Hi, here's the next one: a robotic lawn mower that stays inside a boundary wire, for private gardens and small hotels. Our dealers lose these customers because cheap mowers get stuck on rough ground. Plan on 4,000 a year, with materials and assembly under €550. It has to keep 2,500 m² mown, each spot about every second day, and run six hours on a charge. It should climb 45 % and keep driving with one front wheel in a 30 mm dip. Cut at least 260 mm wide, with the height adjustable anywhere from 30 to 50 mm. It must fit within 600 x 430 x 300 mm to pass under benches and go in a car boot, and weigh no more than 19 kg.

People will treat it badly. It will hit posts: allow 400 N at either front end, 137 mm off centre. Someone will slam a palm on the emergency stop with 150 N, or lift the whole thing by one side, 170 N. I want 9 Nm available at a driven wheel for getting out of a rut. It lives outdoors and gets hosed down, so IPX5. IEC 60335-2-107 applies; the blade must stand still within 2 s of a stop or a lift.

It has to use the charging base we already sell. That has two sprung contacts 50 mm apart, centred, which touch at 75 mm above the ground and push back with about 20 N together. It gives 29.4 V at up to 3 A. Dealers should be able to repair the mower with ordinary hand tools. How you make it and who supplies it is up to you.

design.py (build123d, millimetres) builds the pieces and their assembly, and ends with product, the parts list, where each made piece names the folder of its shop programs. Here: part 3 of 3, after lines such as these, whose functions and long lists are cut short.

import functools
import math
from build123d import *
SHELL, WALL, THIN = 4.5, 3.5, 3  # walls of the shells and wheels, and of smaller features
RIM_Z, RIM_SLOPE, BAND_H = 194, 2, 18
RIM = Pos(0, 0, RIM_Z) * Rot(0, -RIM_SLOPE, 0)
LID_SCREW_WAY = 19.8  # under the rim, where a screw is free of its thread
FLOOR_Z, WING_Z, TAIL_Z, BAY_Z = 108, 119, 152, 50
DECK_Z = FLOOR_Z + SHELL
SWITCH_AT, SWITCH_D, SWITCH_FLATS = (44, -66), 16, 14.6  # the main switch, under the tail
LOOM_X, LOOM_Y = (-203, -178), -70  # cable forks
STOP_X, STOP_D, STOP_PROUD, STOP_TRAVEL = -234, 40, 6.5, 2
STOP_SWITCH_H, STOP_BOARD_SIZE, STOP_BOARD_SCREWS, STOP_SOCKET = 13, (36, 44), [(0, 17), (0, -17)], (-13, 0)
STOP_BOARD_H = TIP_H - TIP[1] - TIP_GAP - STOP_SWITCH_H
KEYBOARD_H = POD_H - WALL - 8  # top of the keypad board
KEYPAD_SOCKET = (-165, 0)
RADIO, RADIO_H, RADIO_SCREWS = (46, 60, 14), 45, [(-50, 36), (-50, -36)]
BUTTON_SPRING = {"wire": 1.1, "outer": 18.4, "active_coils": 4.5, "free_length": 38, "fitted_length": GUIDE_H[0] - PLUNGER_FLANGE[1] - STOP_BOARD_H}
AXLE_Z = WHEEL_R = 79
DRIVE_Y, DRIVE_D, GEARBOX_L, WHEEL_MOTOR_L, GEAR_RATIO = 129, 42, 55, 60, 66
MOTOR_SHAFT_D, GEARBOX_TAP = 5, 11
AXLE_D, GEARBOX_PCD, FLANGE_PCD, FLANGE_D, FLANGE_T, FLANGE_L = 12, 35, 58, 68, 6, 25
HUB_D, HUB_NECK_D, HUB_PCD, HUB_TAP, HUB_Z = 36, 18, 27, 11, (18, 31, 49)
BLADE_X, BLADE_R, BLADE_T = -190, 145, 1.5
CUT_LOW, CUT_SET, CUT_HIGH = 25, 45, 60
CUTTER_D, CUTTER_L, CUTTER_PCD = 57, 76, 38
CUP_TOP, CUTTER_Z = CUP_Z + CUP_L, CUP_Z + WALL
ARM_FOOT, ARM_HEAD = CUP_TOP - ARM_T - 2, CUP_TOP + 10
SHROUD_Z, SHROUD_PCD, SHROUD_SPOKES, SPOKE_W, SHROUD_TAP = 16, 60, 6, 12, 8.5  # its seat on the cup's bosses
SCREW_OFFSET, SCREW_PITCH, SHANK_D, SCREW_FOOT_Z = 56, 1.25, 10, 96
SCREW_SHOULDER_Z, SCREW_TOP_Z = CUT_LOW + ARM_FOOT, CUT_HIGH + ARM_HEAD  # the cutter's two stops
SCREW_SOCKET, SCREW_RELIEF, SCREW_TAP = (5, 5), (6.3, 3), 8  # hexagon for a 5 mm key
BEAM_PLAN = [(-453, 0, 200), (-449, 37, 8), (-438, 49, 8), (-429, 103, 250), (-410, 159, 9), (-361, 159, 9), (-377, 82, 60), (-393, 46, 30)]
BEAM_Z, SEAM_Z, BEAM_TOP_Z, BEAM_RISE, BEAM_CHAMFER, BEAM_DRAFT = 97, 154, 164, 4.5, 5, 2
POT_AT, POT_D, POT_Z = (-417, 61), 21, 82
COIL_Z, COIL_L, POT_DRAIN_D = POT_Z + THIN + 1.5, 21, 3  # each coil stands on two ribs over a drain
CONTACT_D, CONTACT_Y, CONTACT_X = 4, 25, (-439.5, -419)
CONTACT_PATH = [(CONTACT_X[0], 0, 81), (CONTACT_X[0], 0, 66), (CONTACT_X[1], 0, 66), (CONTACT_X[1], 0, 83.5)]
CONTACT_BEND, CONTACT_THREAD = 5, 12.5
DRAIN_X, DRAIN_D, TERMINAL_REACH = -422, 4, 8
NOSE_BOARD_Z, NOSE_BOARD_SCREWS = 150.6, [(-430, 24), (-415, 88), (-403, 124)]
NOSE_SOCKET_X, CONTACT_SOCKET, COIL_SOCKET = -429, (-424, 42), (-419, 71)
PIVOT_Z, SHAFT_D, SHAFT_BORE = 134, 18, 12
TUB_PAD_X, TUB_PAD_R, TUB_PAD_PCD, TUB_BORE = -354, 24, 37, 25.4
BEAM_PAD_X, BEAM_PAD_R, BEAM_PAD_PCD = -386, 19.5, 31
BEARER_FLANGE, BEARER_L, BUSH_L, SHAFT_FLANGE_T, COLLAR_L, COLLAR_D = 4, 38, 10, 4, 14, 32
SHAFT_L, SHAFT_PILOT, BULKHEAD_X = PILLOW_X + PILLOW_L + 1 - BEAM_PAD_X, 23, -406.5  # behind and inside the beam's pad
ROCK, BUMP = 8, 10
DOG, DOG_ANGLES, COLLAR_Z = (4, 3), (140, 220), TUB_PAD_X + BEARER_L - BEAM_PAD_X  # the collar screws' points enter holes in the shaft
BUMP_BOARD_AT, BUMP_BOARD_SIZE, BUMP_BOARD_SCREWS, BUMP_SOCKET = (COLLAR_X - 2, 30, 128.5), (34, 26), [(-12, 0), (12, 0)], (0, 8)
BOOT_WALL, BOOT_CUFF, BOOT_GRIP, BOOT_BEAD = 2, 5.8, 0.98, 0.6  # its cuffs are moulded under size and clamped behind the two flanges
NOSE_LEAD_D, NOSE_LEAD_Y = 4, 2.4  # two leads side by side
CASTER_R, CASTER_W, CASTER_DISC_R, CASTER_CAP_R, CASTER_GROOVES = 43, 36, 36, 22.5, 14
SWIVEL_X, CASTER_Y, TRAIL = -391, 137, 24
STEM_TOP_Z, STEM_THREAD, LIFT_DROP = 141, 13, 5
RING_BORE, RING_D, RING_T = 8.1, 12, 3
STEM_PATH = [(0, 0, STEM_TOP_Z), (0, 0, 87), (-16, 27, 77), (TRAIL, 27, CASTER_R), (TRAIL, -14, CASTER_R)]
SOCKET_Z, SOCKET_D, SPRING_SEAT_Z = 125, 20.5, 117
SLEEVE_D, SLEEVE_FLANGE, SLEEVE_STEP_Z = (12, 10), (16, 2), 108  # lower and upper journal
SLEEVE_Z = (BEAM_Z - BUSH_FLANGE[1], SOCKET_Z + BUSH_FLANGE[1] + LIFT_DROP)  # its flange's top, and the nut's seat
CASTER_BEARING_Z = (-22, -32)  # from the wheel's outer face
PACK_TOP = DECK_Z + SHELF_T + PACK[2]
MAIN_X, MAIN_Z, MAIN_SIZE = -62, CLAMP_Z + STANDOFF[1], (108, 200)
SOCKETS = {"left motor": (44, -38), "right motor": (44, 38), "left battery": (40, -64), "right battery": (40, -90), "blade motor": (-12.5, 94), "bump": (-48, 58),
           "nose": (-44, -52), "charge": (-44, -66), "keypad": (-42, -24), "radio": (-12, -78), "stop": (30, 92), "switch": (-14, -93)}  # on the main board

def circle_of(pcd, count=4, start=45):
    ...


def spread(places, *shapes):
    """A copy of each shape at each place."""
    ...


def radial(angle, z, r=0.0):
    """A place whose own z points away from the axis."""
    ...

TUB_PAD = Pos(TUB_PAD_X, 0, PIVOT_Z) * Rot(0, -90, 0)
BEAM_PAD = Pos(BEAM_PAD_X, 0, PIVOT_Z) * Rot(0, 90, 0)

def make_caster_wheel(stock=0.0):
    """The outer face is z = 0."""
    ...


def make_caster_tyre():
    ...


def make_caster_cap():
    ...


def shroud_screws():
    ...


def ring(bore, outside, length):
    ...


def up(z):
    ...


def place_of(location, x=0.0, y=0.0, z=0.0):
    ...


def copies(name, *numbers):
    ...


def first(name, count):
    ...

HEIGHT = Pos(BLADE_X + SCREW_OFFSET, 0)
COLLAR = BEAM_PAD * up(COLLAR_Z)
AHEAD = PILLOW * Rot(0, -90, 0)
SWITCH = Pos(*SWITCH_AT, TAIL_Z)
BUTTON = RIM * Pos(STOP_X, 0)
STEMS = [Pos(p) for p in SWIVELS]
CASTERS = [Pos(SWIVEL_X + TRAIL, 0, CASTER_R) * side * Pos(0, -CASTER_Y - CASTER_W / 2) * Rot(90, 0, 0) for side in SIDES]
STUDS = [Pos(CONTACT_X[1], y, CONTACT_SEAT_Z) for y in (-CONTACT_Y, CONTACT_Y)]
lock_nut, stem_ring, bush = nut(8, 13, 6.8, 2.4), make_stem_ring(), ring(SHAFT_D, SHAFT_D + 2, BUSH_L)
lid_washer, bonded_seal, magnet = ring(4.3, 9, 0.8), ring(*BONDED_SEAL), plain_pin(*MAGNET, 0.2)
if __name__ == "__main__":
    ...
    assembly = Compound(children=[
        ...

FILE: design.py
        *spread([caster * up(CASTER_BEARING_Z[1] - RING_T) for caster in CASTERS], stem_ring),  # Stem ring
        *spread([caster * up(CASTER_BEARING_Z[0] - RING_T) for caster in CASTERS], stem_ring),  # Bearing spacer
        *spread([stem * up(SLEEVE_Z[1]) for stem in STEMS], lock_nut),  # Stem nut
        *spread([stem * up(STEM_TOP_Z) for stem in STEMS], magnet),  # Lift magnet
        *spread([caster * up(z) for caster in CASTERS for z in CASTER_BEARING_Z], ring(12.8, 22, 7)),  # Caster bearing outer
        *spread([caster * up(z) for caster in CASTERS for z in CASTER_BEARING_Z], ring(8, 12.5, 7)),  # Caster bearing inner
        *spread([caster * up(CASTER_BEARING_Z[0] + 7) for caster in CASTERS], lock_nut),  # Caster nut
        *spread(CASTERS, make_caster_wheel()),  # Caster wheel
        *spread(CASTERS, make_caster_tyre()),  # Caster tyre
        *spread(CASTERS, make_caster_cap()),  # Caster cap
    ])

    def made(name, material, finish, **more):
        return {name: {"folder": name.lower().replace(" ", "_"), "material": material, "finish": finish, **more}}

    def bought(what, *names, **more):
        return {name: {"bought": what, **more} for name in names}

    def tapped(d, pitch, points, z0, z1, male=False):
        return [{"male": male, "d": d, "pitch": pitch, "from": [x, y, z0], "to": [x, y, z1]} for x, y in points]

    def stem_threads(hand):
        x, y, z = STEM_PATH[-1]
        return [*tapped(8, 1.25, [(0, 0)], STEM_TOP_Z, STEM_TOP_Z - STEM_THREAD, True), {"male": True, "d": 8, "pitch": 1.25, "from": [x, hand * y, z], "to": [x, hand * (y + STEM_THREAD), z]}]

    def put(*names, way, travel=60, **more):
        return {"put": [name for item in names for name in ([item] if isinstance(item, str) else item)], "from": list(way), "travel": travel, **more}

    def sealed(screws, washers, way, **more):
        """Screws that go in with their captive sealing washers."""
        groups = [{"group": screw.lower(), "steps": [{"put": [screw]}, put(washer, way=[-v for v in way], travel=40)]} for screw, washer in zip(screws, washers)]
        names = [f"@{group['group']}" for group in groups]
        return [*groups, {"put": names, **more} if "path" in more else put(names, way=way, **more)]

    def socket(name):
        return ["frame", [MAIN_X + SOCKETS[name][0], SOCKETS[name][1], MAIN_Z + 11], DOWN]

    def lead(d, *through):
        return {"d": d, "finish": "black rubber", "through": list(through)}

    UP, DOWN, FORE, AFT = [0, 0, 1], [0, 0, -1], [-1, 0, 0], [1, 0, 0]
    LID_UP = list(RIM.z_axis.direction)
    LID_DOWN = [-v for v in LID_UP]
    HANDS = [("left", 1, -1), ("right", 2, 1)]  # name, number of the copy, side
    GLOSS, MATT, STEEL = "#0b0b0d plastic", "#242426 plastic", "stainless steel"
    GEARMOTOR = "geared brushless motor 42 mm, 24 V 40 W 3600 rpm, with Hall sensors, its lead at the rear face, and planetary gearbox 66:1"
    KEY_SWITCH = "key switch 16 mm, 30 V 1 A, IP67; the key comes out when off"
    BLADE_MOTOR = "brushless motor 57 mm, 24 V 90 W 3000 rpm with Hall sensors and two sealed bearings"
    pair = lambda name, n: copies(name, 2 * n - 1, 2 * n)
    four = lambda name, n: copies(name, *range(4 * n - 3, 4 * n + 1))
    stem = lambda hand: f"{hand.title()} stem-1"

    def drive_steps(hand, n, side):
        out, inward = [0, side, 0], [0, -side, 0]
        outer, inner = pair("Axle bearing outer", n), pair("Axle bearing inner", n)
        return [{"group": f"{hand} gearmotor", "steps": [{"put": [f"{name}-{n}" for name in ("Gearbox housing", "Gearbox output", "Sun pinion", "Wheel motor stator", "Wheel motor rotor")]}]},
                {"group": f"{hand} drive", "steps": [
                    {"put": [f"Drive flange-{n}"]}, put(outer[1], inner[1], way=inward, travel=25), put(outer[0], inner[0], way=inward, travel=15), put(f"Axle seal-{n}", way=out, travel=10),
                    put(f"@{hand} gearmotor", way=inward),
                    *sealed(four("Gearbox screw", n), four("Gearbox screw seal", n), out, travel=40),
                    {"put": [f"Axle key-{n}"], "from": [-side, 0, 0], "travel": 4},
                    put(f"Wheel hub-{n}", way=out, travel=35), put(f"Axle washer-{n}", way=out, travel=10), put(f"Axle screw-{n}", way=out, travel=20), put(f"Flange seal-{n}", way=inward, travel=135)]},
                put(f"@{hand} drive", way=out, travel=160), put(four("Flange screw", n), way=out, travel=60)]

    def wheel_steps(hand, n, side):
        out = [0, side, 0]
        return [{"group": f"{hand} wheel", "steps": [{"put": [f"Wheel-{n}"]}, {"put": [f"Tyre-{n}"], "in_place": "poured"}]},
                put(f"@{hand} wheel", way=out), put(four("Wheel screw", n), way=out, travel=30), put(f"Wheel cap-{n}", way=out, travel=15)]

    def caster_steps(hand, n, side):
        out, inward = [0, side, 0], [0, -side, 0]
        outer, inner = pair("Caster bearing outer", n), pair("Caster bearing inner", n)
        return [{"group": f"{hand} roller", "steps": [{"put": [f"Caster wheel-{n}"]}, {"put": [f"Caster tyre-{n}"], "in_place": "poured"}, put(outer[1], inner[1], way=inward, travel=15),
                                                      put(f"Bearing spacer-{n}", way=out, travel=30), put(outer[0], inner[0], way=out, travel=30)]},
                {"group": f"{hand} caster", "steps": [{"put": [stem(hand)]}, put(f"Stem sleeve-{n}", way=UP), put(f"Stem ring-{n}", way=out, travel=40), put(f"@{hand} roller", way=out, travel=45),
                                                      put(f"Caster nut-{n}", way=out, travel=20), put(f"Caster cap-{n}", way=out, travel=12), put(f"Lift spring-{n}", way=UP, travel=40)]}]

    def nose_lead(side, end):
        """A loop in the beam, the shaft's bore, a bend that follows the beam's two motions, and the forks on the floor."""
        y, apart = side * NOSE_LEAD_Y, side * (NOSE_LEAD_D / 2 + 0.2)
        loop = [([NOSE_SOCKET_X, side * 5, NOSE_BOARD_Z - 12], DOWN), ([NOSE_SOCKET_X, side * 5, 124], DOWN), ([NOSE_SOCKET_X, side * 19, 110], [0, side, 0]), ([NOSE_SOCKET_X + 2, side * 33, 123], UP),
                ([NOSE_SOCKET_X + 5, side * 20, 135], [0.15, -side, 0]), ([BEAM_PAD_X - SHAFT_PILOT, y, PIVOT_Z], AFT), ([BEAM_PAD_X + SHAFT_L + 3, y, PIVOT_Z], AFT)]
        hull = [([-240 + apart, -22, 139], [0, -1, 0]), ([-228 + apart, -50, 137 + apart], [0.7, -0.7, -0.1]), *(([x, LOOM_Y, 131 + apart], AFT) for x in LOOM_X), ([-146, -66 + apart, 174], [0.1, 0.1, 1]),
                ([-124, SOCKETS[end][1], 203], AFT)]
        return lead(NOSE_LEAD_D, *(["beam", *point] for point in loop), *(["frame", *point] for point in hull), socket(end))

    product = {
        "name": "Robotic lawn mower",
        "yearly": 4000,
        "pieces": {
            **made("Tub", "PBT-GF30", MATT), **made("Lid", "ASA", GLOSS), **made("Top cover", "ASA", GLOSS), **made("Lid seal", "foam", "grey foam"), **made("Blade guard", "PBT-GF30", MATT),
            **made("Keypad fascia", "TPE", "#4a4a4c translucent plastic"), **made("Stop button", "ASA", "#d8181e plastic"), **made("Stop plunger", "stainless steel 303", STEEL), **made("Button spring", "stainless steel 304", STEEL),
            **made("Battery clamp", "galvanised steel DX51D", "zinc steel"), **made("Battery shelf", "galvanised steel DX51D", "zinc steel"), **made("Foam pad", "foam", "black foam"),
            **made("Main board", "FR4", "green"), **made("Keypad board", "FR4", "green"), **made("Nose board", "FR4", "green"), **made("Bump board", "FR4", "green"), **made("Stop board", "FR4", "green"),
            **made("Drive flange", "stainless steel 303", STEEL), **made("Wheel hub", "stainless steel 303", STEEL, threads=tapped(4, 0.7, circle_of(HUB_PCD), HUB_Z[2], HUB_Z[2] - HUB_TAP)),
            **made("Wheel", "PBT-GF30", "#1b1b1d plastic"), **made("Tyre", "rubber NR", "black rubber"), **made("Wheel cap", "TPE", "#1b1b1d plastic"),
            **made("Drum", "acetal (POM)", "black plastic"), **made("Drum plate", "stainless steel 304", STEEL), **made("Blade shroud", "PBT-GF30", MATT),
            **made("Height screw", "stainless steel 303", STEEL, threads=[*tapped(8, SCREW_PITCH, [(0, 0)], SCREW_TOP_Z, SCREW_SHOULDER_Z + SCREW_RELIEF[1], True), *tapped(4, 0.7, [(0, 0)], SCREW_TOP_Z, SCREW_TOP_Z - SCREW_TAP)]),
            **made("Motor cup", "aluminium A380", "aluminium", threads=[*tapped(8, SCREW_PITCH, [(SCREW_OFFSET, 0)], ARM_HEAD, ARM_FOOT), *tapped(4, 0.7, shroud_screws(), SHROUD_Z, SHROUD_Z + SHROUD_TAP)]),
            **made("Blade hub", "stainless steel 303", STEEL), **made("Blade", "stainless steel 420", STEEL),
            **made("Beam", "PBT-GF30", MATT), **made("Beam cover", "PBT-GF30", "#3a3a3c plastic"), **made("Nose pad", "rubber EPDM", "black rubber"), **made("Boot", "rubber EPDM", "black rubber"),
            **made("Beam gasket", "foam", "black foam"), **made("Pillow block", "PBT-GF30", "black plastic"), **made("Bump buffer", "rubber EPDM", "black rubber"),
            **made("Stem sleeve", "stainless steel 304", STEEL), **made("Lift spring", "stainless steel 304", STEEL),
            **made("Bearer", "PBT-GF30", "black plastic"), **made("Beam shaft", "stainless steel 304", STEEL), **made("Shaft flange", "stainless steel 304", STEEL), **made("Shaft collar", "stainless steel 303", STEEL),
            **made("Bump spring", "stainless steel 304", STEEL), **made("Charging contact", "stainless steel 316", STEEL, threads=tapped(4, 0.7, [(CONTACT_X[1], 0)], CONTACT_PATH[-1][2], CONTACT_PATH[-1][2] - CONTACT_THREAD, True)),
            **made("Left stem", "stainless steel 304", STEEL, threads=stem_threads(1)), **made("Right stem", "stainless steel 304", STEEL, threads=stem_threads(-1)),
            **made("Stem ring", "stainless steel 304", STEEL), "Bearing spacer": {"folder": "stem_ring", "material": "stainless steel 304", "finish": STEEL},
            **made("Caster wheel", "PBT-GF30", MATT), **made("Caster tyre", "rubber NR", "black rubber"), **made("Caster cap", "TPE", MATT),
            **bought(GEARMOTOR, "Wheel motor stator", material="steel", finish="black paint", grams=430),
            **bought(GEARMOTOR, "Wheel motor rotor", material="steel", finish="steel", grams=135), **bought(GEARMOTOR, "Sun pinion", material="steel", finish="steel", grams=4),
            **bought(GEARMOTOR, "Gearbox housing", material="steel", finish="steel", grams=270, threads=tapped(4, 0.7, circle_of(GEARBOX_PCD, start=0), 0, -GEARBOX_TAP)),
            **bought(GEARMOTOR, "Gearbox output", material="steel", finish="steel", grams=280, threads=tapped(5, 0.8, [(0, 0)], HUB_Z[2] - 1, HUB_Z[2] - 15)),
            **bought(BLADE_MOTOR, "Blade motor stator", material="steel", finish="black paint", grams=850, threads=tapped(4, 0.7, circle_of(CUTTER_PCD), CUTTER_Z, CUTTER_Z + 9)),
            **bought(BLADE_MOTOR, "Blade motor rotor", material="steel", finish="steel", grams=280, threads=tapped(5, 0.8, [(0, 0)], 1, 13)),
            **bought("lithium-ion battery 25.9 V 7 Ah, 14 cells 18650, with protection board and thermistor", "Battery", material="PVC", finish="blue plastic", grams=780),
            **bought("radio module 5 V 2 W: cellular, Bluetooth and satellite receiver", "Radio module", material="ABS", finish="black plastic", grams=50),
            **bought("ferrite coil 100 mH, 13 x 21, potted, with flying leads", "Wire coil", material="copper", finish="copper", grams=14),
            **bought("snap-in membrane vent 10 mm", "Vent", material="PA6", finish="black plastic", grams=0.7),
            **bought(KEY_SWITCH, "Main switch", material="zinc", finish="chrome", grams=22, threads=tapped(SWITCH_D, 1, [(0, 0)], 14, 2, True)), **bought(KEY_SWITCH, "Switch key", material="brass", finish="nickel", grams=12),
            **bought("panel nut M16 x 1", "Switch nut", material="brass", finish="nickel", grams=3, threads=tapped(SWITCH_D, 1, [(0, 0)], 0, 3)),
            **bought("plain bush 18 x 20 x 10, PTFE lined", "Bush", material="phosphor bronze", finish="bronze", grams=5),
            **bought("flanged polymer bush 12 x 14 x 7, dry running", "Lower swivel bush", material="acetal (POM)", finish="grey plastic", grams=0.6),
            **bought("flanged polymer bush 10 x 12 x 7, dry running", "Upper swivel bush", material="acetal (POM)", finish="grey plastic", grams=0.5),
            **bought("cable tie 2.5 x 200, weatherproof nylon, closed to 51 mm", "Rear boot clamp", material="PA6", finish="black plastic", grams=0.6, flexible=True),
            **bought("cable tie 2.5 x 200, weatherproof nylon, closed to 42 mm", "Front boot clamp", material="PA6", finish="black plastic", grams=0.5, flexible=True),
            **bought("bonded seal M4, self-centring, stainless and NBR", "Gearbox screw seal", "Motor screw seal", material="stainless steel 304", finish=STEEL, grams=0.2),
            **bought("sealing washer 5.3 x 18 x 2, stainless, faced with EPDM", "Axle washer", material="stainless steel 304", finish=STEEL, grams=3),
            **bought("shim ring DIN 988 10 x 16 x 1", "Thrust washer", material="stainless steel 304", finish=STEEL, grams=1),
            **bought("large washer DIN 7349 M4", "Stop washer", material="stainless steel 304", finish=STEEL, grams=1.2),
            **bought("split cable grommet, two 4 mm cables in a 12 mm hole", "Shaft grommet", material="rubber EPDM", finish="black rubber", grams=1.2),
            **bought("ring terminal M4, upright barrel", "Ring terminal", material="copper", finish="tin", grams=0.8),
            **bought("dog-point set screw ISO 4028 M6 x 10", "Collar screw", material="stainless steel 304", finish=STEEL, grams=1.6, threads=tapped(6, 1, [(0, 0)], 7, 0, True)),
            **bought("shaft lip seal 18 x 24 x 4", "Axle seal", material="rubber NBR", finish="black rubber", grams=2),
            **bought("shaft lip seal 12 x 22 x 5", "Spindle seal", material="rubber NBR", finish="black rubber", grams=3),
            **bought("parallel key DIN 6885 4 x 4 x 22", "Axle key", material="steel", finish="steel", grams=3),
            **bought("thick washer DIN 7349 M5", "Spindle washer", material="stainless steel 304", finish=STEEL, grams=2.4),
            **{name: {"bought": f"ball bearing {size}-2RS", "material": "steel", "finish": "steel", "grams": grams} for name, size, grams in (
                ("Axle bearing outer", 6001, 15), ("Axle bearing inner", 6001, 6), ("Caster bearing outer", 608, 9), ("Caster bearing inner", 608, 3))},
            **bought("ORING 42x2", "Flange seal"), **bought("ORING 82x2", "Drum seal"), **bought("ORING 69x2.5", "Wiper ring"), **bought("ORING 8.5x2", "Plunger seal"), **bought("ORING 16x1.5", "Switch seal"),
            **bought("ORING 48x2", "Motor seal"), **bought("ORING 5x1.5", "Screw seal"), **bought("ORING 10x2", "Height seal"), **bought("ORING 10x1.5", "Vent seal"), **bought("MAGNET 6x3", "Bump magnet", "Lift magnet"),
            **bought("TAPPING 4.2x16", "Lid screw", "Guard screw", "Clamp screw", "Flange screw", finish=STEEL), **bought("TAPPING 4.2x19", "Drum screw", "Pillow screw", finish=STEEL), **bought("TAPPING 3.5x13", "Cover screw", "Bearer screw", finish=STEEL),
            **bought("TAPPING 3.5x16", "Beam screw", finish=STEEL), **bought("TAPPING 3.5x11", "Shaft screw", finish=STEEL),
            **bought("TAPPING 2.9x9.5", "Keypad screw", "Stop board screw", "Radio screw", "Bump board screw", "Nose board screw", finish=STEEL),
            **bought("ISO4762 M3x20", "Rain electrode", finish=STEEL), **bought("ISO10511 M3", "Electrode nut", finish=STEEL), **bought("ISO4762 M4x35", "Gearbox screw", finish=STEEL),
            **bought("ISO4762 M4x12", "Wheel screw", "Motor screw", finish=STEEL), **bought("ISO4762 M4x8", "Stop washer screw", finish=STEEL), **bought("ISO4762 M5x12", "Axle screw", finish=STEEL),
            **bought("ISO7380 M5x12", "Blade screw", "Spindle screw", finish=STEEL), **bought("ISO4026 M5x16", "Hub set screw", finish=STEEL), **bought("ISO4762 M3x6", "Main board screw", finish=STEEL),
            **bought("ISO7380 M4x10", "Shroud screw", finish=STEEL), **bought("ISO7040 M8", "Stem nut", "Caster nut", finish=STEEL), **bought("ISO10511 M4", "Terminal nut", finish=STEEL),
            **bought("ISO4032 M4", "Contact nut", finish=STEEL), **bought("DIN6799 8", "Height clip", finish=STEEL), **bought("STANDOFF M3x12", "Standoff"), **bought("FOOT 10x6", "Button tip"),
            **bought("NYLON M4", "Lid washer", "Cover washer", "Drum washer"), **bought("NYLON M3", "Electrode washer"), **bought("ISO2338 8x10", "Stop pin"),
        },
        "bodies": {
            "frame": ["Tub-1"],
            **{f"{hand} wheel": [*(f"{name}-{n}" for name in ("Gearbox output", "Axle key", "Wheel hub", "Axle washer", "Axle screw", "Wheel", "Tyre", "Wheel cap")), *pair("Axle bearing inner", n), *four("Wheel screw", n)] for hand, n, _ in HANDS},
            **{f"{hand} rotor": [f"Wheel motor rotor-{n}", f"Sun pinion-{n}"] for hand, n, _ in HANDS},
            "height screw": ["Height screw-1", *first("Height clip", 2), "Stop washer-1", "Stop washer screw-1"],
            "cutter": ["Motor cup-1", "Spindle seal-1", "Motor seal-1", "Blade motor stator-1", *first("Motor screw", 4), *first("Motor screw seal", 4), "Blade shroud-1", *first("Shroud screw", SHROUD_SPOKES)],
            "blade": ["Blade motor rotor-1", "Blade hub-1", "Hub set screw-1", "Spindle washer-1", "Spindle screw-1", "Blade-1", *first("Blade screw", 4)],
            "beam": ["Beam-1", "Beam cover-1", "Nose pad-1", "Beam shaft-1", "Shaft flange-1", "Shaft collar-1", *first("Collar screw", 2), "Shaft grommet-1", "Stop pin-1", "Bump magnet-1", "Nose board-1", *first("Beam screw", 4),
                     *first("Shaft screw", 4), *first("Nose board screw", 6), *first("Wire coil", 2), *first("Charging contact", 2), *first("Contact nut", 2), *first("Ring terminal", 2), *first("Terminal nut", 2),
                     "Beam gasket-1", "Front boot clamp-1", *first("Lower swivel bush", 2), *first("Upper swivel bush", 2), *first("Lift spring", 2)],
            **{f"{hand} stem": [stem(hand), *(f"{name}-{n}" for name in ("Stem sleeve", "Stem ring", "Bearing spacer", "Stem nut", "Lift magnet", "Caster nut")), *pair("Caster bearing inner", n)] for hand, n, _ in HANDS},
            **{f"{hand} caster": [*(f"{name}-{n}" for name in ("Caster wheel", "Caster tyre", "Caster cap")), *pair("Caster bearing outer", n)] for hand, n, _ in HANDS},
            "button": ["Stop button-1", "Stop plunger-1", "Plunger seal-1", "Button tip-1"],
            "key": ["Switch key-1"],
        },
        # Machine screws carry a thread-locking patch; nylon washers and bonded seals close the screws that pass into the hull. Shaft flange, stem sleeves and stem rings are laser-welded.
        # Magnets turn their south pole to their sensor. Moving O-rings are greased.
        # The boot's cuffs are clamped onto the tub and onto the beam, and it shortens between them as a spring does. The tyres are moulded in place on their wheels.
        "joins": [
            ["Boot-1", "Tub-1", "press"], ["Rear boot clamp-1", "Boot-1", "clamp"], ["Front boot clamp-1", "Beam-1", "clamp"], ["Stop button-1", "Stop plunger-1", "press"], ["Button tip-1", "Stop plunger-1", "glue"],
            ["Keypad fascia-1", "Lid-1", "glue"], ["Beam gasket-1", "Beam-1", "glue"], ["Vent-1", "Tub-1", "snap"], ["Nose pad-1", "Beam-1", "glue"], ["Shaft flange-1", "Beam shaft-1", "weld"],
            ["Stop pin-1", "Shaft collar-1", "press"], ["Bump magnet-1", "Shaft collar-1", "glue"], ["Spindle seal-1", "Motor cup-1", "press"], ["Bush-1", "Bearer-1", "press"], ["Bush-2", "Pillow block-1", "press"],
            *([pad, "Battery clamp-1", "glue"] for pad in first("Foam pad", 2)), *([coil, "Beam-1", "glue"] for coil in first("Wire coil", 2)),
            ["Shaft grommet-1", "Beam shaft-1", "press"], *([standoff, "Battery clamp-1", "press"] for standoff in first("Standoff", 6)),
            *(join for hand, n, _ in HANDS for join in (
                [f"Tyre-{n}", f"Wheel-{n}", "overmould"], [f"Wheel cap-{n}", f"Wheel-{n}", "press"], [f"Axle seal-{n}", f"Drive flange-{n}", "press"],
                *([outer, f"Drive flange-{n}", "press"] for outer in pair("Axle bearing outer", n)), *([inner, f"Gearbox output-{n}", "press"] for inner in pair("Axle bearing inner", n)),
                [f"Caster tyre-{n}", f"Caster wheel-{n}", "overmould"], [f"Caster cap-{n}", f"Caster wheel-{n}", "press"], *([outer, f"Caster wheel-{n}", "press"] for outer in pair("Caster bearing outer", n)),
                [f"Lower swivel bush-{n}", "Beam-1", "press"], [f"Upper swivel bush-{n}", "Beam-1", "press"],
                [f"Stem sleeve-{n}", stem(hand), "weld"], [f"Stem ring-{n}", stem(hand), "weld"], [f"Lift magnet-{n}", stem(hand), "glue"])),
        ],
        "joints": [
            *({"name": f"{hand} {part}", "type": "hinge", "on": "frame", "moves": f"{hand} {part}", "at": [0, side * DRIVE_Y, AXLE_Z], "axis": [0, -1, 0]} for hand, _, side in HANDS for part in ("wheel", "rotor")),
            {"name": "height screw", "type": "hinge", "on": "frame", "moves": "height screw", "at": place_of(HEIGHT, z=FLOOR_Z), "axis": DOWN,
             "range": [(CUT_LOW - CUT_SET) * 360 / SCREW_PITCH, (CUT_HIGH - CUT_SET) * 360 / SCREW_PITCH], "holds_by": ["Height screw-1", "Motor cup-1"]},
            {"name": "height", "type": "slide", "on": "frame", "moves": "cutter", "at": [BLADE_X, 0, DECK_Z], "axis": UP, "range": [CUT_LOW - CUT_SET, CUT_HIGH - CUT_SET]},
            {"name": "blade", "type": "hinge", "on": "cutter", "moves": "blade", "at": [BLADE_X, 0, CUT_SET], "axis": UP},
            # The bump spring holds the beam forward, and the ground sets how far it rocks
            {"name": "beam", "type": "turn-slide", "on": "frame", "moves": "beam", "at": [TUB_PAD_X, 0, PIVOT_Z], "axis": AFT, "range": {"slide": [0, BUMP], "turn": [-ROCK, ROCK]}, "holds_by": "load", "lifted": True},
            # The swivels turn without end
            *({"name": f"{hand} swivel", "type": "turn-slide", "on": "beam", "moves": f"{hand} stem", "at": [SWIVEL_X, side * CASTER_Y, BEAM_Z], "axis": UP,
               "range": {"slide": [-LIFT_DROP, 0], "turn": [-180, 180]}, "holds_by": "load", "lifted": True} for hand, _, side in HANDS),
            *({"name": f"{hand} caster", "type": "hinge", "on": f"{hand} stem", "moves": f"{hand} caster", "at": [SWIVEL_X + TRAIL, side * CASTER_Y, CASTER_R], "axis": [0, -1, 0]} for hand, _, side in HANDS),
            {"name": "stop", "type": "slide", "on": "frame", "moves": "button", "at": place_of(BUTTON, z=KEYBOARD_H), "axis": LID_DOWN, "range": [0, STOP_TRAVEL]},
            {"name": "key", "type": "hinge", "on": "frame", "moves": "key", "at": place_of(SWITCH), "axis": UP, "range": [-90, 0], "holds_by": ["Main switch-1", "Switch key-1"]},
        ],
        "stops": [
            {"joint": "height", "at": CUT_LOW - CUT_SET, "between": ["Motor cup-1", "Height screw-1"]}, {"joint": "height", "at": CUT_HIGH - CUT_SET, "between": ["Motor cup-1", "Stop washer-1"]},
            {"joint": "beam.slide", "at": 0, "between": ["Shaft collar-1", "Bearer-1"]}, {"joint": "beam.slide", "at": BUMP, "between": ["Shaft flange-1", "Bearer-1"]},
            *({"joint": "beam.turn", "at": angle, "between": ["Stop pin-1", "Tub-1"]} for angle in (-ROCK, ROCK)),
            *({"joint": f"{hand} swivel.slide", "at": drop, "between": [f"{name}-{n}", f"{end} swivel bush-{n}"]} for hand, n, _ in HANDS for drop, name, end in ((0, "Stem sleeve", "Lower"), (-LIFT_DROP, "Stem nut", "Upper"))),
            {"joint": "stop", "at": 0, "between": ["Stop plunger-1", "Lid-1"]}, {"joint": "stop", "at": STOP_TRAVEL, "between": ["Stop button-1", "Lid-1"]},
        ],
        "couples": [
            *({"follows": f"{hand} rotor", "drive": f"{hand} wheel", "ratio": GEAR_RATIO, "between": [f"Sun pinion-{n}", f"Gearbox output-{n}"], "unit": True} for hand, n, _ in HANDS),
            {"follows": "height", "drive": "height screw", "ratio": SCREW_PITCH / 360, "between": ["Motor cup-1", "Height screw-1"]},
        ],
        "drives": [
            *({"joint": f"{hand} wheel", "by": [f"Wheel motor stator-{n}", f"Wheel motor rotor-{n}"], "rated": 5, "peak": 9, "speed": 325} for hand, n, _ in HANDS),
            {"joint": "blade", "by": ["Blade motor stator-1", "Blade motor rotor-1"], "rated": 0.28, "peak": 0.5, "speed": 18000},
        ],
        "tools": [{"on": "Blade-1", "at": [BLADE_X - BLADE_R, 0, CUT_SET], "payload_kg": 0}],
        "springs": [
            {"copy": "Bump spring-1", "from": ["frame", place_of(AHEAD)], "to": ["beam", place_of(COLLAR, z=COLLAR_L)]},
            {"copy": "Boot-1", "from": ["frame", place_of(TUB_PAD, z=-BOOT_CUFF)], "to": ["beam", place_of(BEAM_PAD, z=-BOOT_CUFF)]},
            {"copy": "Button spring-1", "from": ["frame", place_of(BUTTON, z=STOP_BOARD_H)], "to": ["button", place_of(BUTTON, z=STOP_BOARD_H + BUTTON_SPRING["fitted_length"])]},
            *({"copy": f"Lift spring-{n}", "from": ["beam", place_of(STEMS[n - 1], z=SPRING_SEAT_Z)], "to": [f"{hand} stem", place_of(STEMS[n - 1], z=SLEEVE_STEP_Z)]} for hand, n, _ in HANDS),
        ],
        "bends": [["Bump buffer-1", "Shaft collar-1"], ["Bump buffer-1", "Stop pin-1"], ["Button tip-1", "Stop board-1"]],
        "rolls": {"along": FORE, "wheels": [*([f"{hand} wheel", f"Tyre-{n}"] for hand, n, _ in HANDS), *([f"{hand} caster", f"Caster tyre-{n}"] for hand, n, _ in HANDS)]},
        # Rails: 25.9 V from the two packs in parallel, each behind a 10 A fuse. The key switch, by a lead of its own, feeds the 5 V 1 A converter, its 3.3 V 0.1 A regulator and the stop loop;
        # with the key out the packs feed nothing. The three drivers get 25.9 V only through the power relay and its soft start.
        # Stop button: its switch, on a lead of its own, opens the loop that holds the latching relay, as a broken core does. The power relay drops and shorts the drivers' rail through 2.2 ohms, which brakes the wheels,
        # and the two blade relays drop. Only the keypad's start key sets the latch again.
        # Wheel motors: a DRV8316 driver each, 2.2 A rated, 4 A peak; one eight-core lead each carries three phases and three Hall sensors. The controller reads each driver's current and fault line.
        # Blade motor: the third DRV8316, 4.3 A rated, 7.5 A peak, by an eight-core lead with a slack loop for the cutting height. The blade relays take it off its driver and brake it through resistors in under 2 s;
        # either lift sensor drops them too, without the controller.
        # Keys, lamps (which shine through the translucent fascia) and rain electrodes share the keypad lead. Bump sensor and radio (5 V) have a lead each. The controller brakes at a bump; if it lasts 60 ms, it brings the blade to rest and then turns back.
        # Two nose leads, whose plugs pass through the beam's shaft: 29.4 V 3 A from the charging contacts, behind a 4 A fuse and a diode; and 5 V, both wire coils' amplifiers and both lift sensors.
        # The leads in the beam are plugged in with its cover 45 mm up. The nose board is varnished against damp; plugs and varnish are not drawn
        "cables": [
            *(lead(5.5, ["frame", [side * 4, side * (DRIVE_Y - GEARBOX_L - WHEEL_MOTOR_L), AXLE_Z], [0, -side, 0]], ["frame", [side * 4, -side * 4, AXLE_Z + 18], UP], ["frame", [side * 4, -side * 4, 182], UP],
                   ["frame", [-11 + side * 4, side * 17, 203], [-0.4, side, 0]], socket(f"{hand} motor")) for hand, _, side in HANDS),
            lead(5, ["frame", [13, -64, PACK_TOP], UP], ["frame", [13, -64, 184], UP], ["frame", [-4.5, -64, 201.5], FORE], socket("left battery")),
            lead(5, ["frame", [13, 64, PACK_TOP], UP], ["frame", [19, 42, 180], [0.15, -1, 0]], ["frame", [25, -62, 180], [0, -1, 0]], ["frame", [13, -88, 193], [-0.7, -0.3, 0.6]], ["frame", [-5, -90, 200], FORE], socket("right battery")),
            lead(3, ["frame", place_of(SWITCH, z=30), UP], ["frame", [34, -80, 205], [-0.6, -0.8, 0.1]], ["frame", [-10, -101, 208], FORE], ["frame", [-58, -96, 202], [-1, 0.2, -0.2]], socket("switch")),
            lead(6, ["cutter", [BLADE_X - 6, 16, CUT_SET + CUTTER_Z + CUTTER_L], UP], ["cutter", [BLADE_X - 6, 16, CUT_SET + CUP_TOP + 4], UP], ["frame", [-165, 52, 215], [1, 0.4, 0]], ["frame", [-98, 86, 210], [1, 0.4, -0.2]], socket("blade motor")),
            nose_lead(1, "nose"), nose_lead(-1, "charge"),
            *(lead(2.5, ["beam", place_of(STUDS[n - 1], -TERMINAL_REACH, 0, 10.2), UP], ["beam", [-424, side * 27, 100], [0, side * 0.3, 1]], ["beam", [-424, side * 48, 112], [0, side, 0]], ["beam", [-419, side * 78, 112], [0.2, side, 0]],
                   ["beam", [-419, side * 78, 129], [-0.2, -side, 0]], ["beam", [-424, side * 53, 129], [0, -side, 0]], ["beam", [CONTACT_SOCKET[0], side * CONTACT_SOCKET[1], NOSE_BOARD_Z - 9], UP]) for _, n, side in HANDS),
            *(lead(1.2, ["beam", [POT_AT[0] + 3, side * POT_AT[1] + 3 * pole, COIL_Z + COIL_L], UP], ["beam", [-402, side * 60 + 2 * pole, 118 + pole], AFT], ["beam", [-395, side * 74, 118 + pole], [0, side, 0]],
                   ["beam", [-407, side * 89, 124 + pole], FORE], ["beam", [-414, side * 80, 134 + pole], [-0.4, -side, 0.2]], ["beam", [COIL_SOCKET[0], side * COIL_SOCKET[1] + pole, NOSE_BOARD_Z - 8], UP])
              for _, _, side in HANDS for pole in (-1, 1)),
            lead(3, ["frame", [BUMP_BOARD_AT[0], BUMP_BOARD_AT[1] + BUMP_SOCKET[1], BUMP_BOARD_AT[2] + 9], UP], ["frame", [-275, 46, 165], [1, 0.2, 0]], ["frame", [-225, 52, 165], AFT], ["frame", [-175, 58, 168], [1, 0.1, 0.2]], ["frame", [-124, 58, 198], AFT], socket("bump")),
            lead(4, ["frame", place_of(RIM, *KEYPAD_SOCKET, KEYBOARD_H - 8), DOWN], ["frame", [-190, -30, 218], [-1, -0.5, -0.1]], ["frame", [-240, -36, 208], [-1, 0, -0.4]],
                 ["frame", [-258, -50, 190], [0, -0.5, -1]], ["frame", [-232, -52, 176], AFT], ["frame", [-170, -50, 196], [1, 0.2, 0.3]], ["frame", [-122, -30, 206], [1, 0.3, -0.2]], socket("keypad")),
            lead(3, ["frame", place_of(BUTTON, *STOP_SOCKET, STOP_BOARD_H - 9), DOWN], ["frame", [-258, 12, 193], [-0.7, 0.7, -0.1]], ["frame", [-272, 42, 192], [0, 1, -0.2]], ["frame", [-240, 60, 186], AFT],
                 ["frame", [-170, 68, 190], [1, 0.3, 0.1]], ["frame", [-104, 100, 203], [1, 0.3, 0]], ["frame", [-48, 98, 202], [1, -0.3, -0.2]], socket("stop")),
            lead(3, ["frame", place_of(RIM, RADIO_SCREWS[0][0] - 12, -20, RADIO_H - RADIO[2]), DOWN], ["frame", [-40, -22, 213], AFT], ["frame", [20, -22, 214], AFT], ["frame", [40, -44, 214], [0, -1, 0]],
                 ["frame", [16, -68, 214], [-1, -0.1, 0]], ["frame", [-54, -78, 204], [-1, 0, -0.2]], socket("radio")),
        ],
        "order": [
            {"put": ["Tub-1"]}, put("Vent seal-1", way=DOWN, travel=10), put("Vent-1", way=DOWN, travel=15),
            put("Switch seal-1", way=DOWN, travel=10), put("Main switch-1", "Switch key-1", way=DOWN, travel=35), put("Switch nut-1", way=UP, travel=50),
            *(step for hand in HANDS for step in drive_steps(*hand)),
            {"group": "drum", "steps": [{"put": ["Drum-1"]}, put("Drum seal-1", way=DOWN, travel=25), put("Wiper ring-1", way=DOWN, travel=30)]}, put("@drum", way=UP, travel=110),
            put(first("Screw seal", 4), "Height seal-1", way=DOWN, travel=10), put("Drum plate-1", way=DOWN), *sealed(first("Drum screw", 4), first("Drum washer", 4), DOWN, travel=25),
            {"group": "height screw", "steps": [{"put": ["Height screw-1"]}, put("Height clip-2", way=FORE, travel=16), put("Thrust washer-2", way=DOWN, travel=20)]},
            put("@height screw", way=UP, travel=110), put("Thrust washer-1", way=DOWN, travel=12), put("Height clip-1", way=FORE, travel=9),
            {"group": "cutter", "steps": [{"put": ["Motor cup-1"]}, put("Spindle seal-1", way=DOWN, travel=10), put("Motor seal-1", way=UP, travel=115),
                                          put("Blade motor stator-1", "Blade motor rotor-1", way=UP, travel=150), *sealed(first("Motor screw", 4), first("Motor screw seal", 4), DOWN, travel=30)]},
            # The cutter is wound down into the drum by turning the height screw
            put("@cutter", way=UP, travel=180), put("Stop washer-1", way=UP, travel=10), put("Stop washer screw-1", way=UP, travel=15),
            {"group": "bearer", "steps": [{"put": ["Bearer-1"]}, put("Bush-1", way=FORE, travel=15)]}, put("@bearer", way=FORE), put(first("Bearer screw", 4), way=FORE, travel=30),
            {"group": "pillow block", "steps": [{"put": ["Pillow block-1"]}, put("Bush-2", way=AFT, travel=15)]}, put("@pillow block", way=UP, travel=80), put(first("Pillow screw", 2), way=UP, travel=80),
            {"group": "collar", "steps": [{"put": ["Shaft collar-1"]}, put("Stop pin-1", way=DOWN, travel=10), put("Bump magnet-1", way=[0, 1, 0], travel=6)]}, put("@collar", way=UP, travel=80),
            {"group": "buffer", "steps": [{"put": ["Bump buffer-1"]}, put("Bump spring-1", way=FORE, travel=30)]}, put("@buffer", way=UP, travel=80), put("Boot-1", way=FORE),
            *(step for hand in HANDS for step in caster_steps(*hand)),
            {"group": "shaft", "steps": [{"put": ["Beam shaft-1"]}, put("Shaft flange-1", way=FORE, travel=30)]},
            {"group": "beam top", "steps": [{"put": ["Beam cover-1"]}, put("Nose board-1", way=DOWN, travel=20), put(first("Nose board screw", 6), way=DOWN, travel=15)]},
            {"group": "beam", "steps": [
                {"put": ["Beam-1"]}, put(first("Lower swivel bush", 2), way=DOWN, travel=12), put(first("Upper swivel bush", 2), way=UP, travel=45), put(first("Wire coil", 2), way=UP, travel=85),
                put(first("Charging contact", 2), way=DOWN, travel=25), *(put(first(name, 2), way=UP, travel=90) for name in ("Contact nut", "Ring terminal", "Terminal nut")), put("Nose pad-1", way=FORE, travel=10),
                put("@shaft", way=AFT, travel=30), put(first("Shaft screw", 4), way=AFT, travel=20), put("@left caster", way=DOWN), put("@right caster", way=DOWN), put(first("Stem nut", 2), way=UP, travel=35),
                put(first("Lift magnet", 2), way=UP, travel=25), put("Beam gasket-1", way=UP, travel=10), put("@beam top", way=UP, travel=45), put(first("Beam screw", 4), way=DOWN, travel=90)]},
            put("@beam", way=FORE, travel=135), *(put(f"Collar screw-{n}", way=(COLLAR * radial(angle, 0)).z_axis.direction, travel=25) for n, angle in enumerate(DOG_ANGLES, 1)), put("Shaft grommet-1", way=AFT, travel=15),
            {"put": ["Rear boot clamp-1", "Front boot clamp-1"], "in_place": "wound"},
            put("Bump board-1", way=UP, travel=70), put(first("Bump board screw", 2), way=UP, travel=70),
            put(first("Battery shelf", 2), way=UP, travel=100), put(first("Battery", 2), way=UP, travel=100),
            {"group": "clamp", "steps": [{"put": ["Battery clamp-1"]}, put(first("Standoff", 6), way=DOWN, travel=15), put(first("Foam pad", 2), way=DOWN, travel=40)]}, put("@clamp", way=UP, travel=90), put(first("Clamp screw", 4), way=UP, travel=90),
            put("Main board-1", way=UP), put(first("Main board screw", 6), way=UP), put("Lid seal-1", way=UP, travel=50),
            {"group": "plunger", "steps": [{"put": ["Stop plunger-1"]}, put("Plunger seal-1", way=LID_UP, travel=15), put("Button tip-1", way=LID_DOWN, travel=10)]},
            {"group": "lid", "steps": [
                {"put": ["Lid-1"]}, put("Top cover-1", way=LID_UP), *sealed(first("Cover screw", 8), first("Cover washer", 8), LID_DOWN, travel=70), put("Keypad fascia-1", way=LID_UP, travel=10),
                put("@plunger", way=LID_DOWN, travel=90), put("Stop button-1", way=LID_UP, travel=15), put("Keypad board-1", way=LID_DOWN, travel=80), put(first("Keypad screw", 5), way=LID_DOWN, travel=80),
                put(first("Electrode washer", 2), way=LID_UP, travel=10), put(first("Rain electrode", 2), way=LID_UP, travel=25), put(first("Electrode nut", 2), way=LID_DOWN, travel=80),
                put("Button spring-1", way=LID_DOWN), put("Stop board-1", way=LID_DOWN), put(first("Stop board screw", 2), way=LID_DOWN), put("Radio module-1", way=LID_DOWN), put(first("Radio screw", 2), way=LID_DOWN, travel=70)]},
            put("Blade guard-1", way=DOWN, travel=120), put(first("Guard screw", 6), way=DOWN, travel=90),
            put("@lid", way=LID_UP), *sealed(first("Lid screw", 8), first("Lid washer", 8), LID_DOWN, path=[[(LID_SCREW_WAY - WALL - 0.8) * v for v in LID_DOWN], [0, 0, -150]]),
            put("Blade hub-1", way=DOWN, travel=40), put("Hub set screw-1", way=[0.7071, 0.7071, 0], travel=22), put("Spindle washer-1", way=DOWN, travel=20), put("Spindle screw-1", way=DOWN, travel=30),
            put("Blade shroud-1", way=DOWN, travel=40), put(first("Shroud screw", SHROUD_SPOKES), way=DOWN, travel=30), put("Blade-1", way=DOWN, travel=30), put(first("Blade screw", 4), way=DOWN, travel=30),
            *(step for hand in HANDS for step in wheel_steps(*hand)),
        ],
        "show": [
            {"move": {"height screw": -2880}, "seconds": 1},
            {"move": {"roll": 500, "blade": -2160}, "seconds": 2.5, "steady": True},
            {"move": {"beam.slide": BUMP, "blade": -2520}, "seconds": 0.3},
            {"move": {"blade": -2880}, "seconds": 0.8},
            {"move": {"beam.slide": 0, "roll": 300, "left swivel.turn": 180, "right swivel.turn": -180}, "seconds": 1.3},
            {"move": {"roll": 0}, "seconds": 1.2},
            {"move": {"stop": STOP_TRAVEL}, "seconds": 0.3},
        ],
        "spec": {"size": [534, 386, 263], "grams": 17000, "volts": 25.9, "watts": 43, "run_hours": 6, "ip": 5,  # IPX5
                 "loads": [{"on": "Stop button-1", "newtons": 150, "way": LID_DOWN}, {"on": "Beam-1", "newtons": 400, "way": AFT, "at": [BEAM_PLAN[4][0], -CASTER_Y, PIVOT_Z]},
                           {"on": "Tub-1", "newtons": 170, "way": UP, "at": place_of(RIM, -213, -145, -BAND_H)}, {"joint": "left wheel", "newton_metres": 9}]},
    }
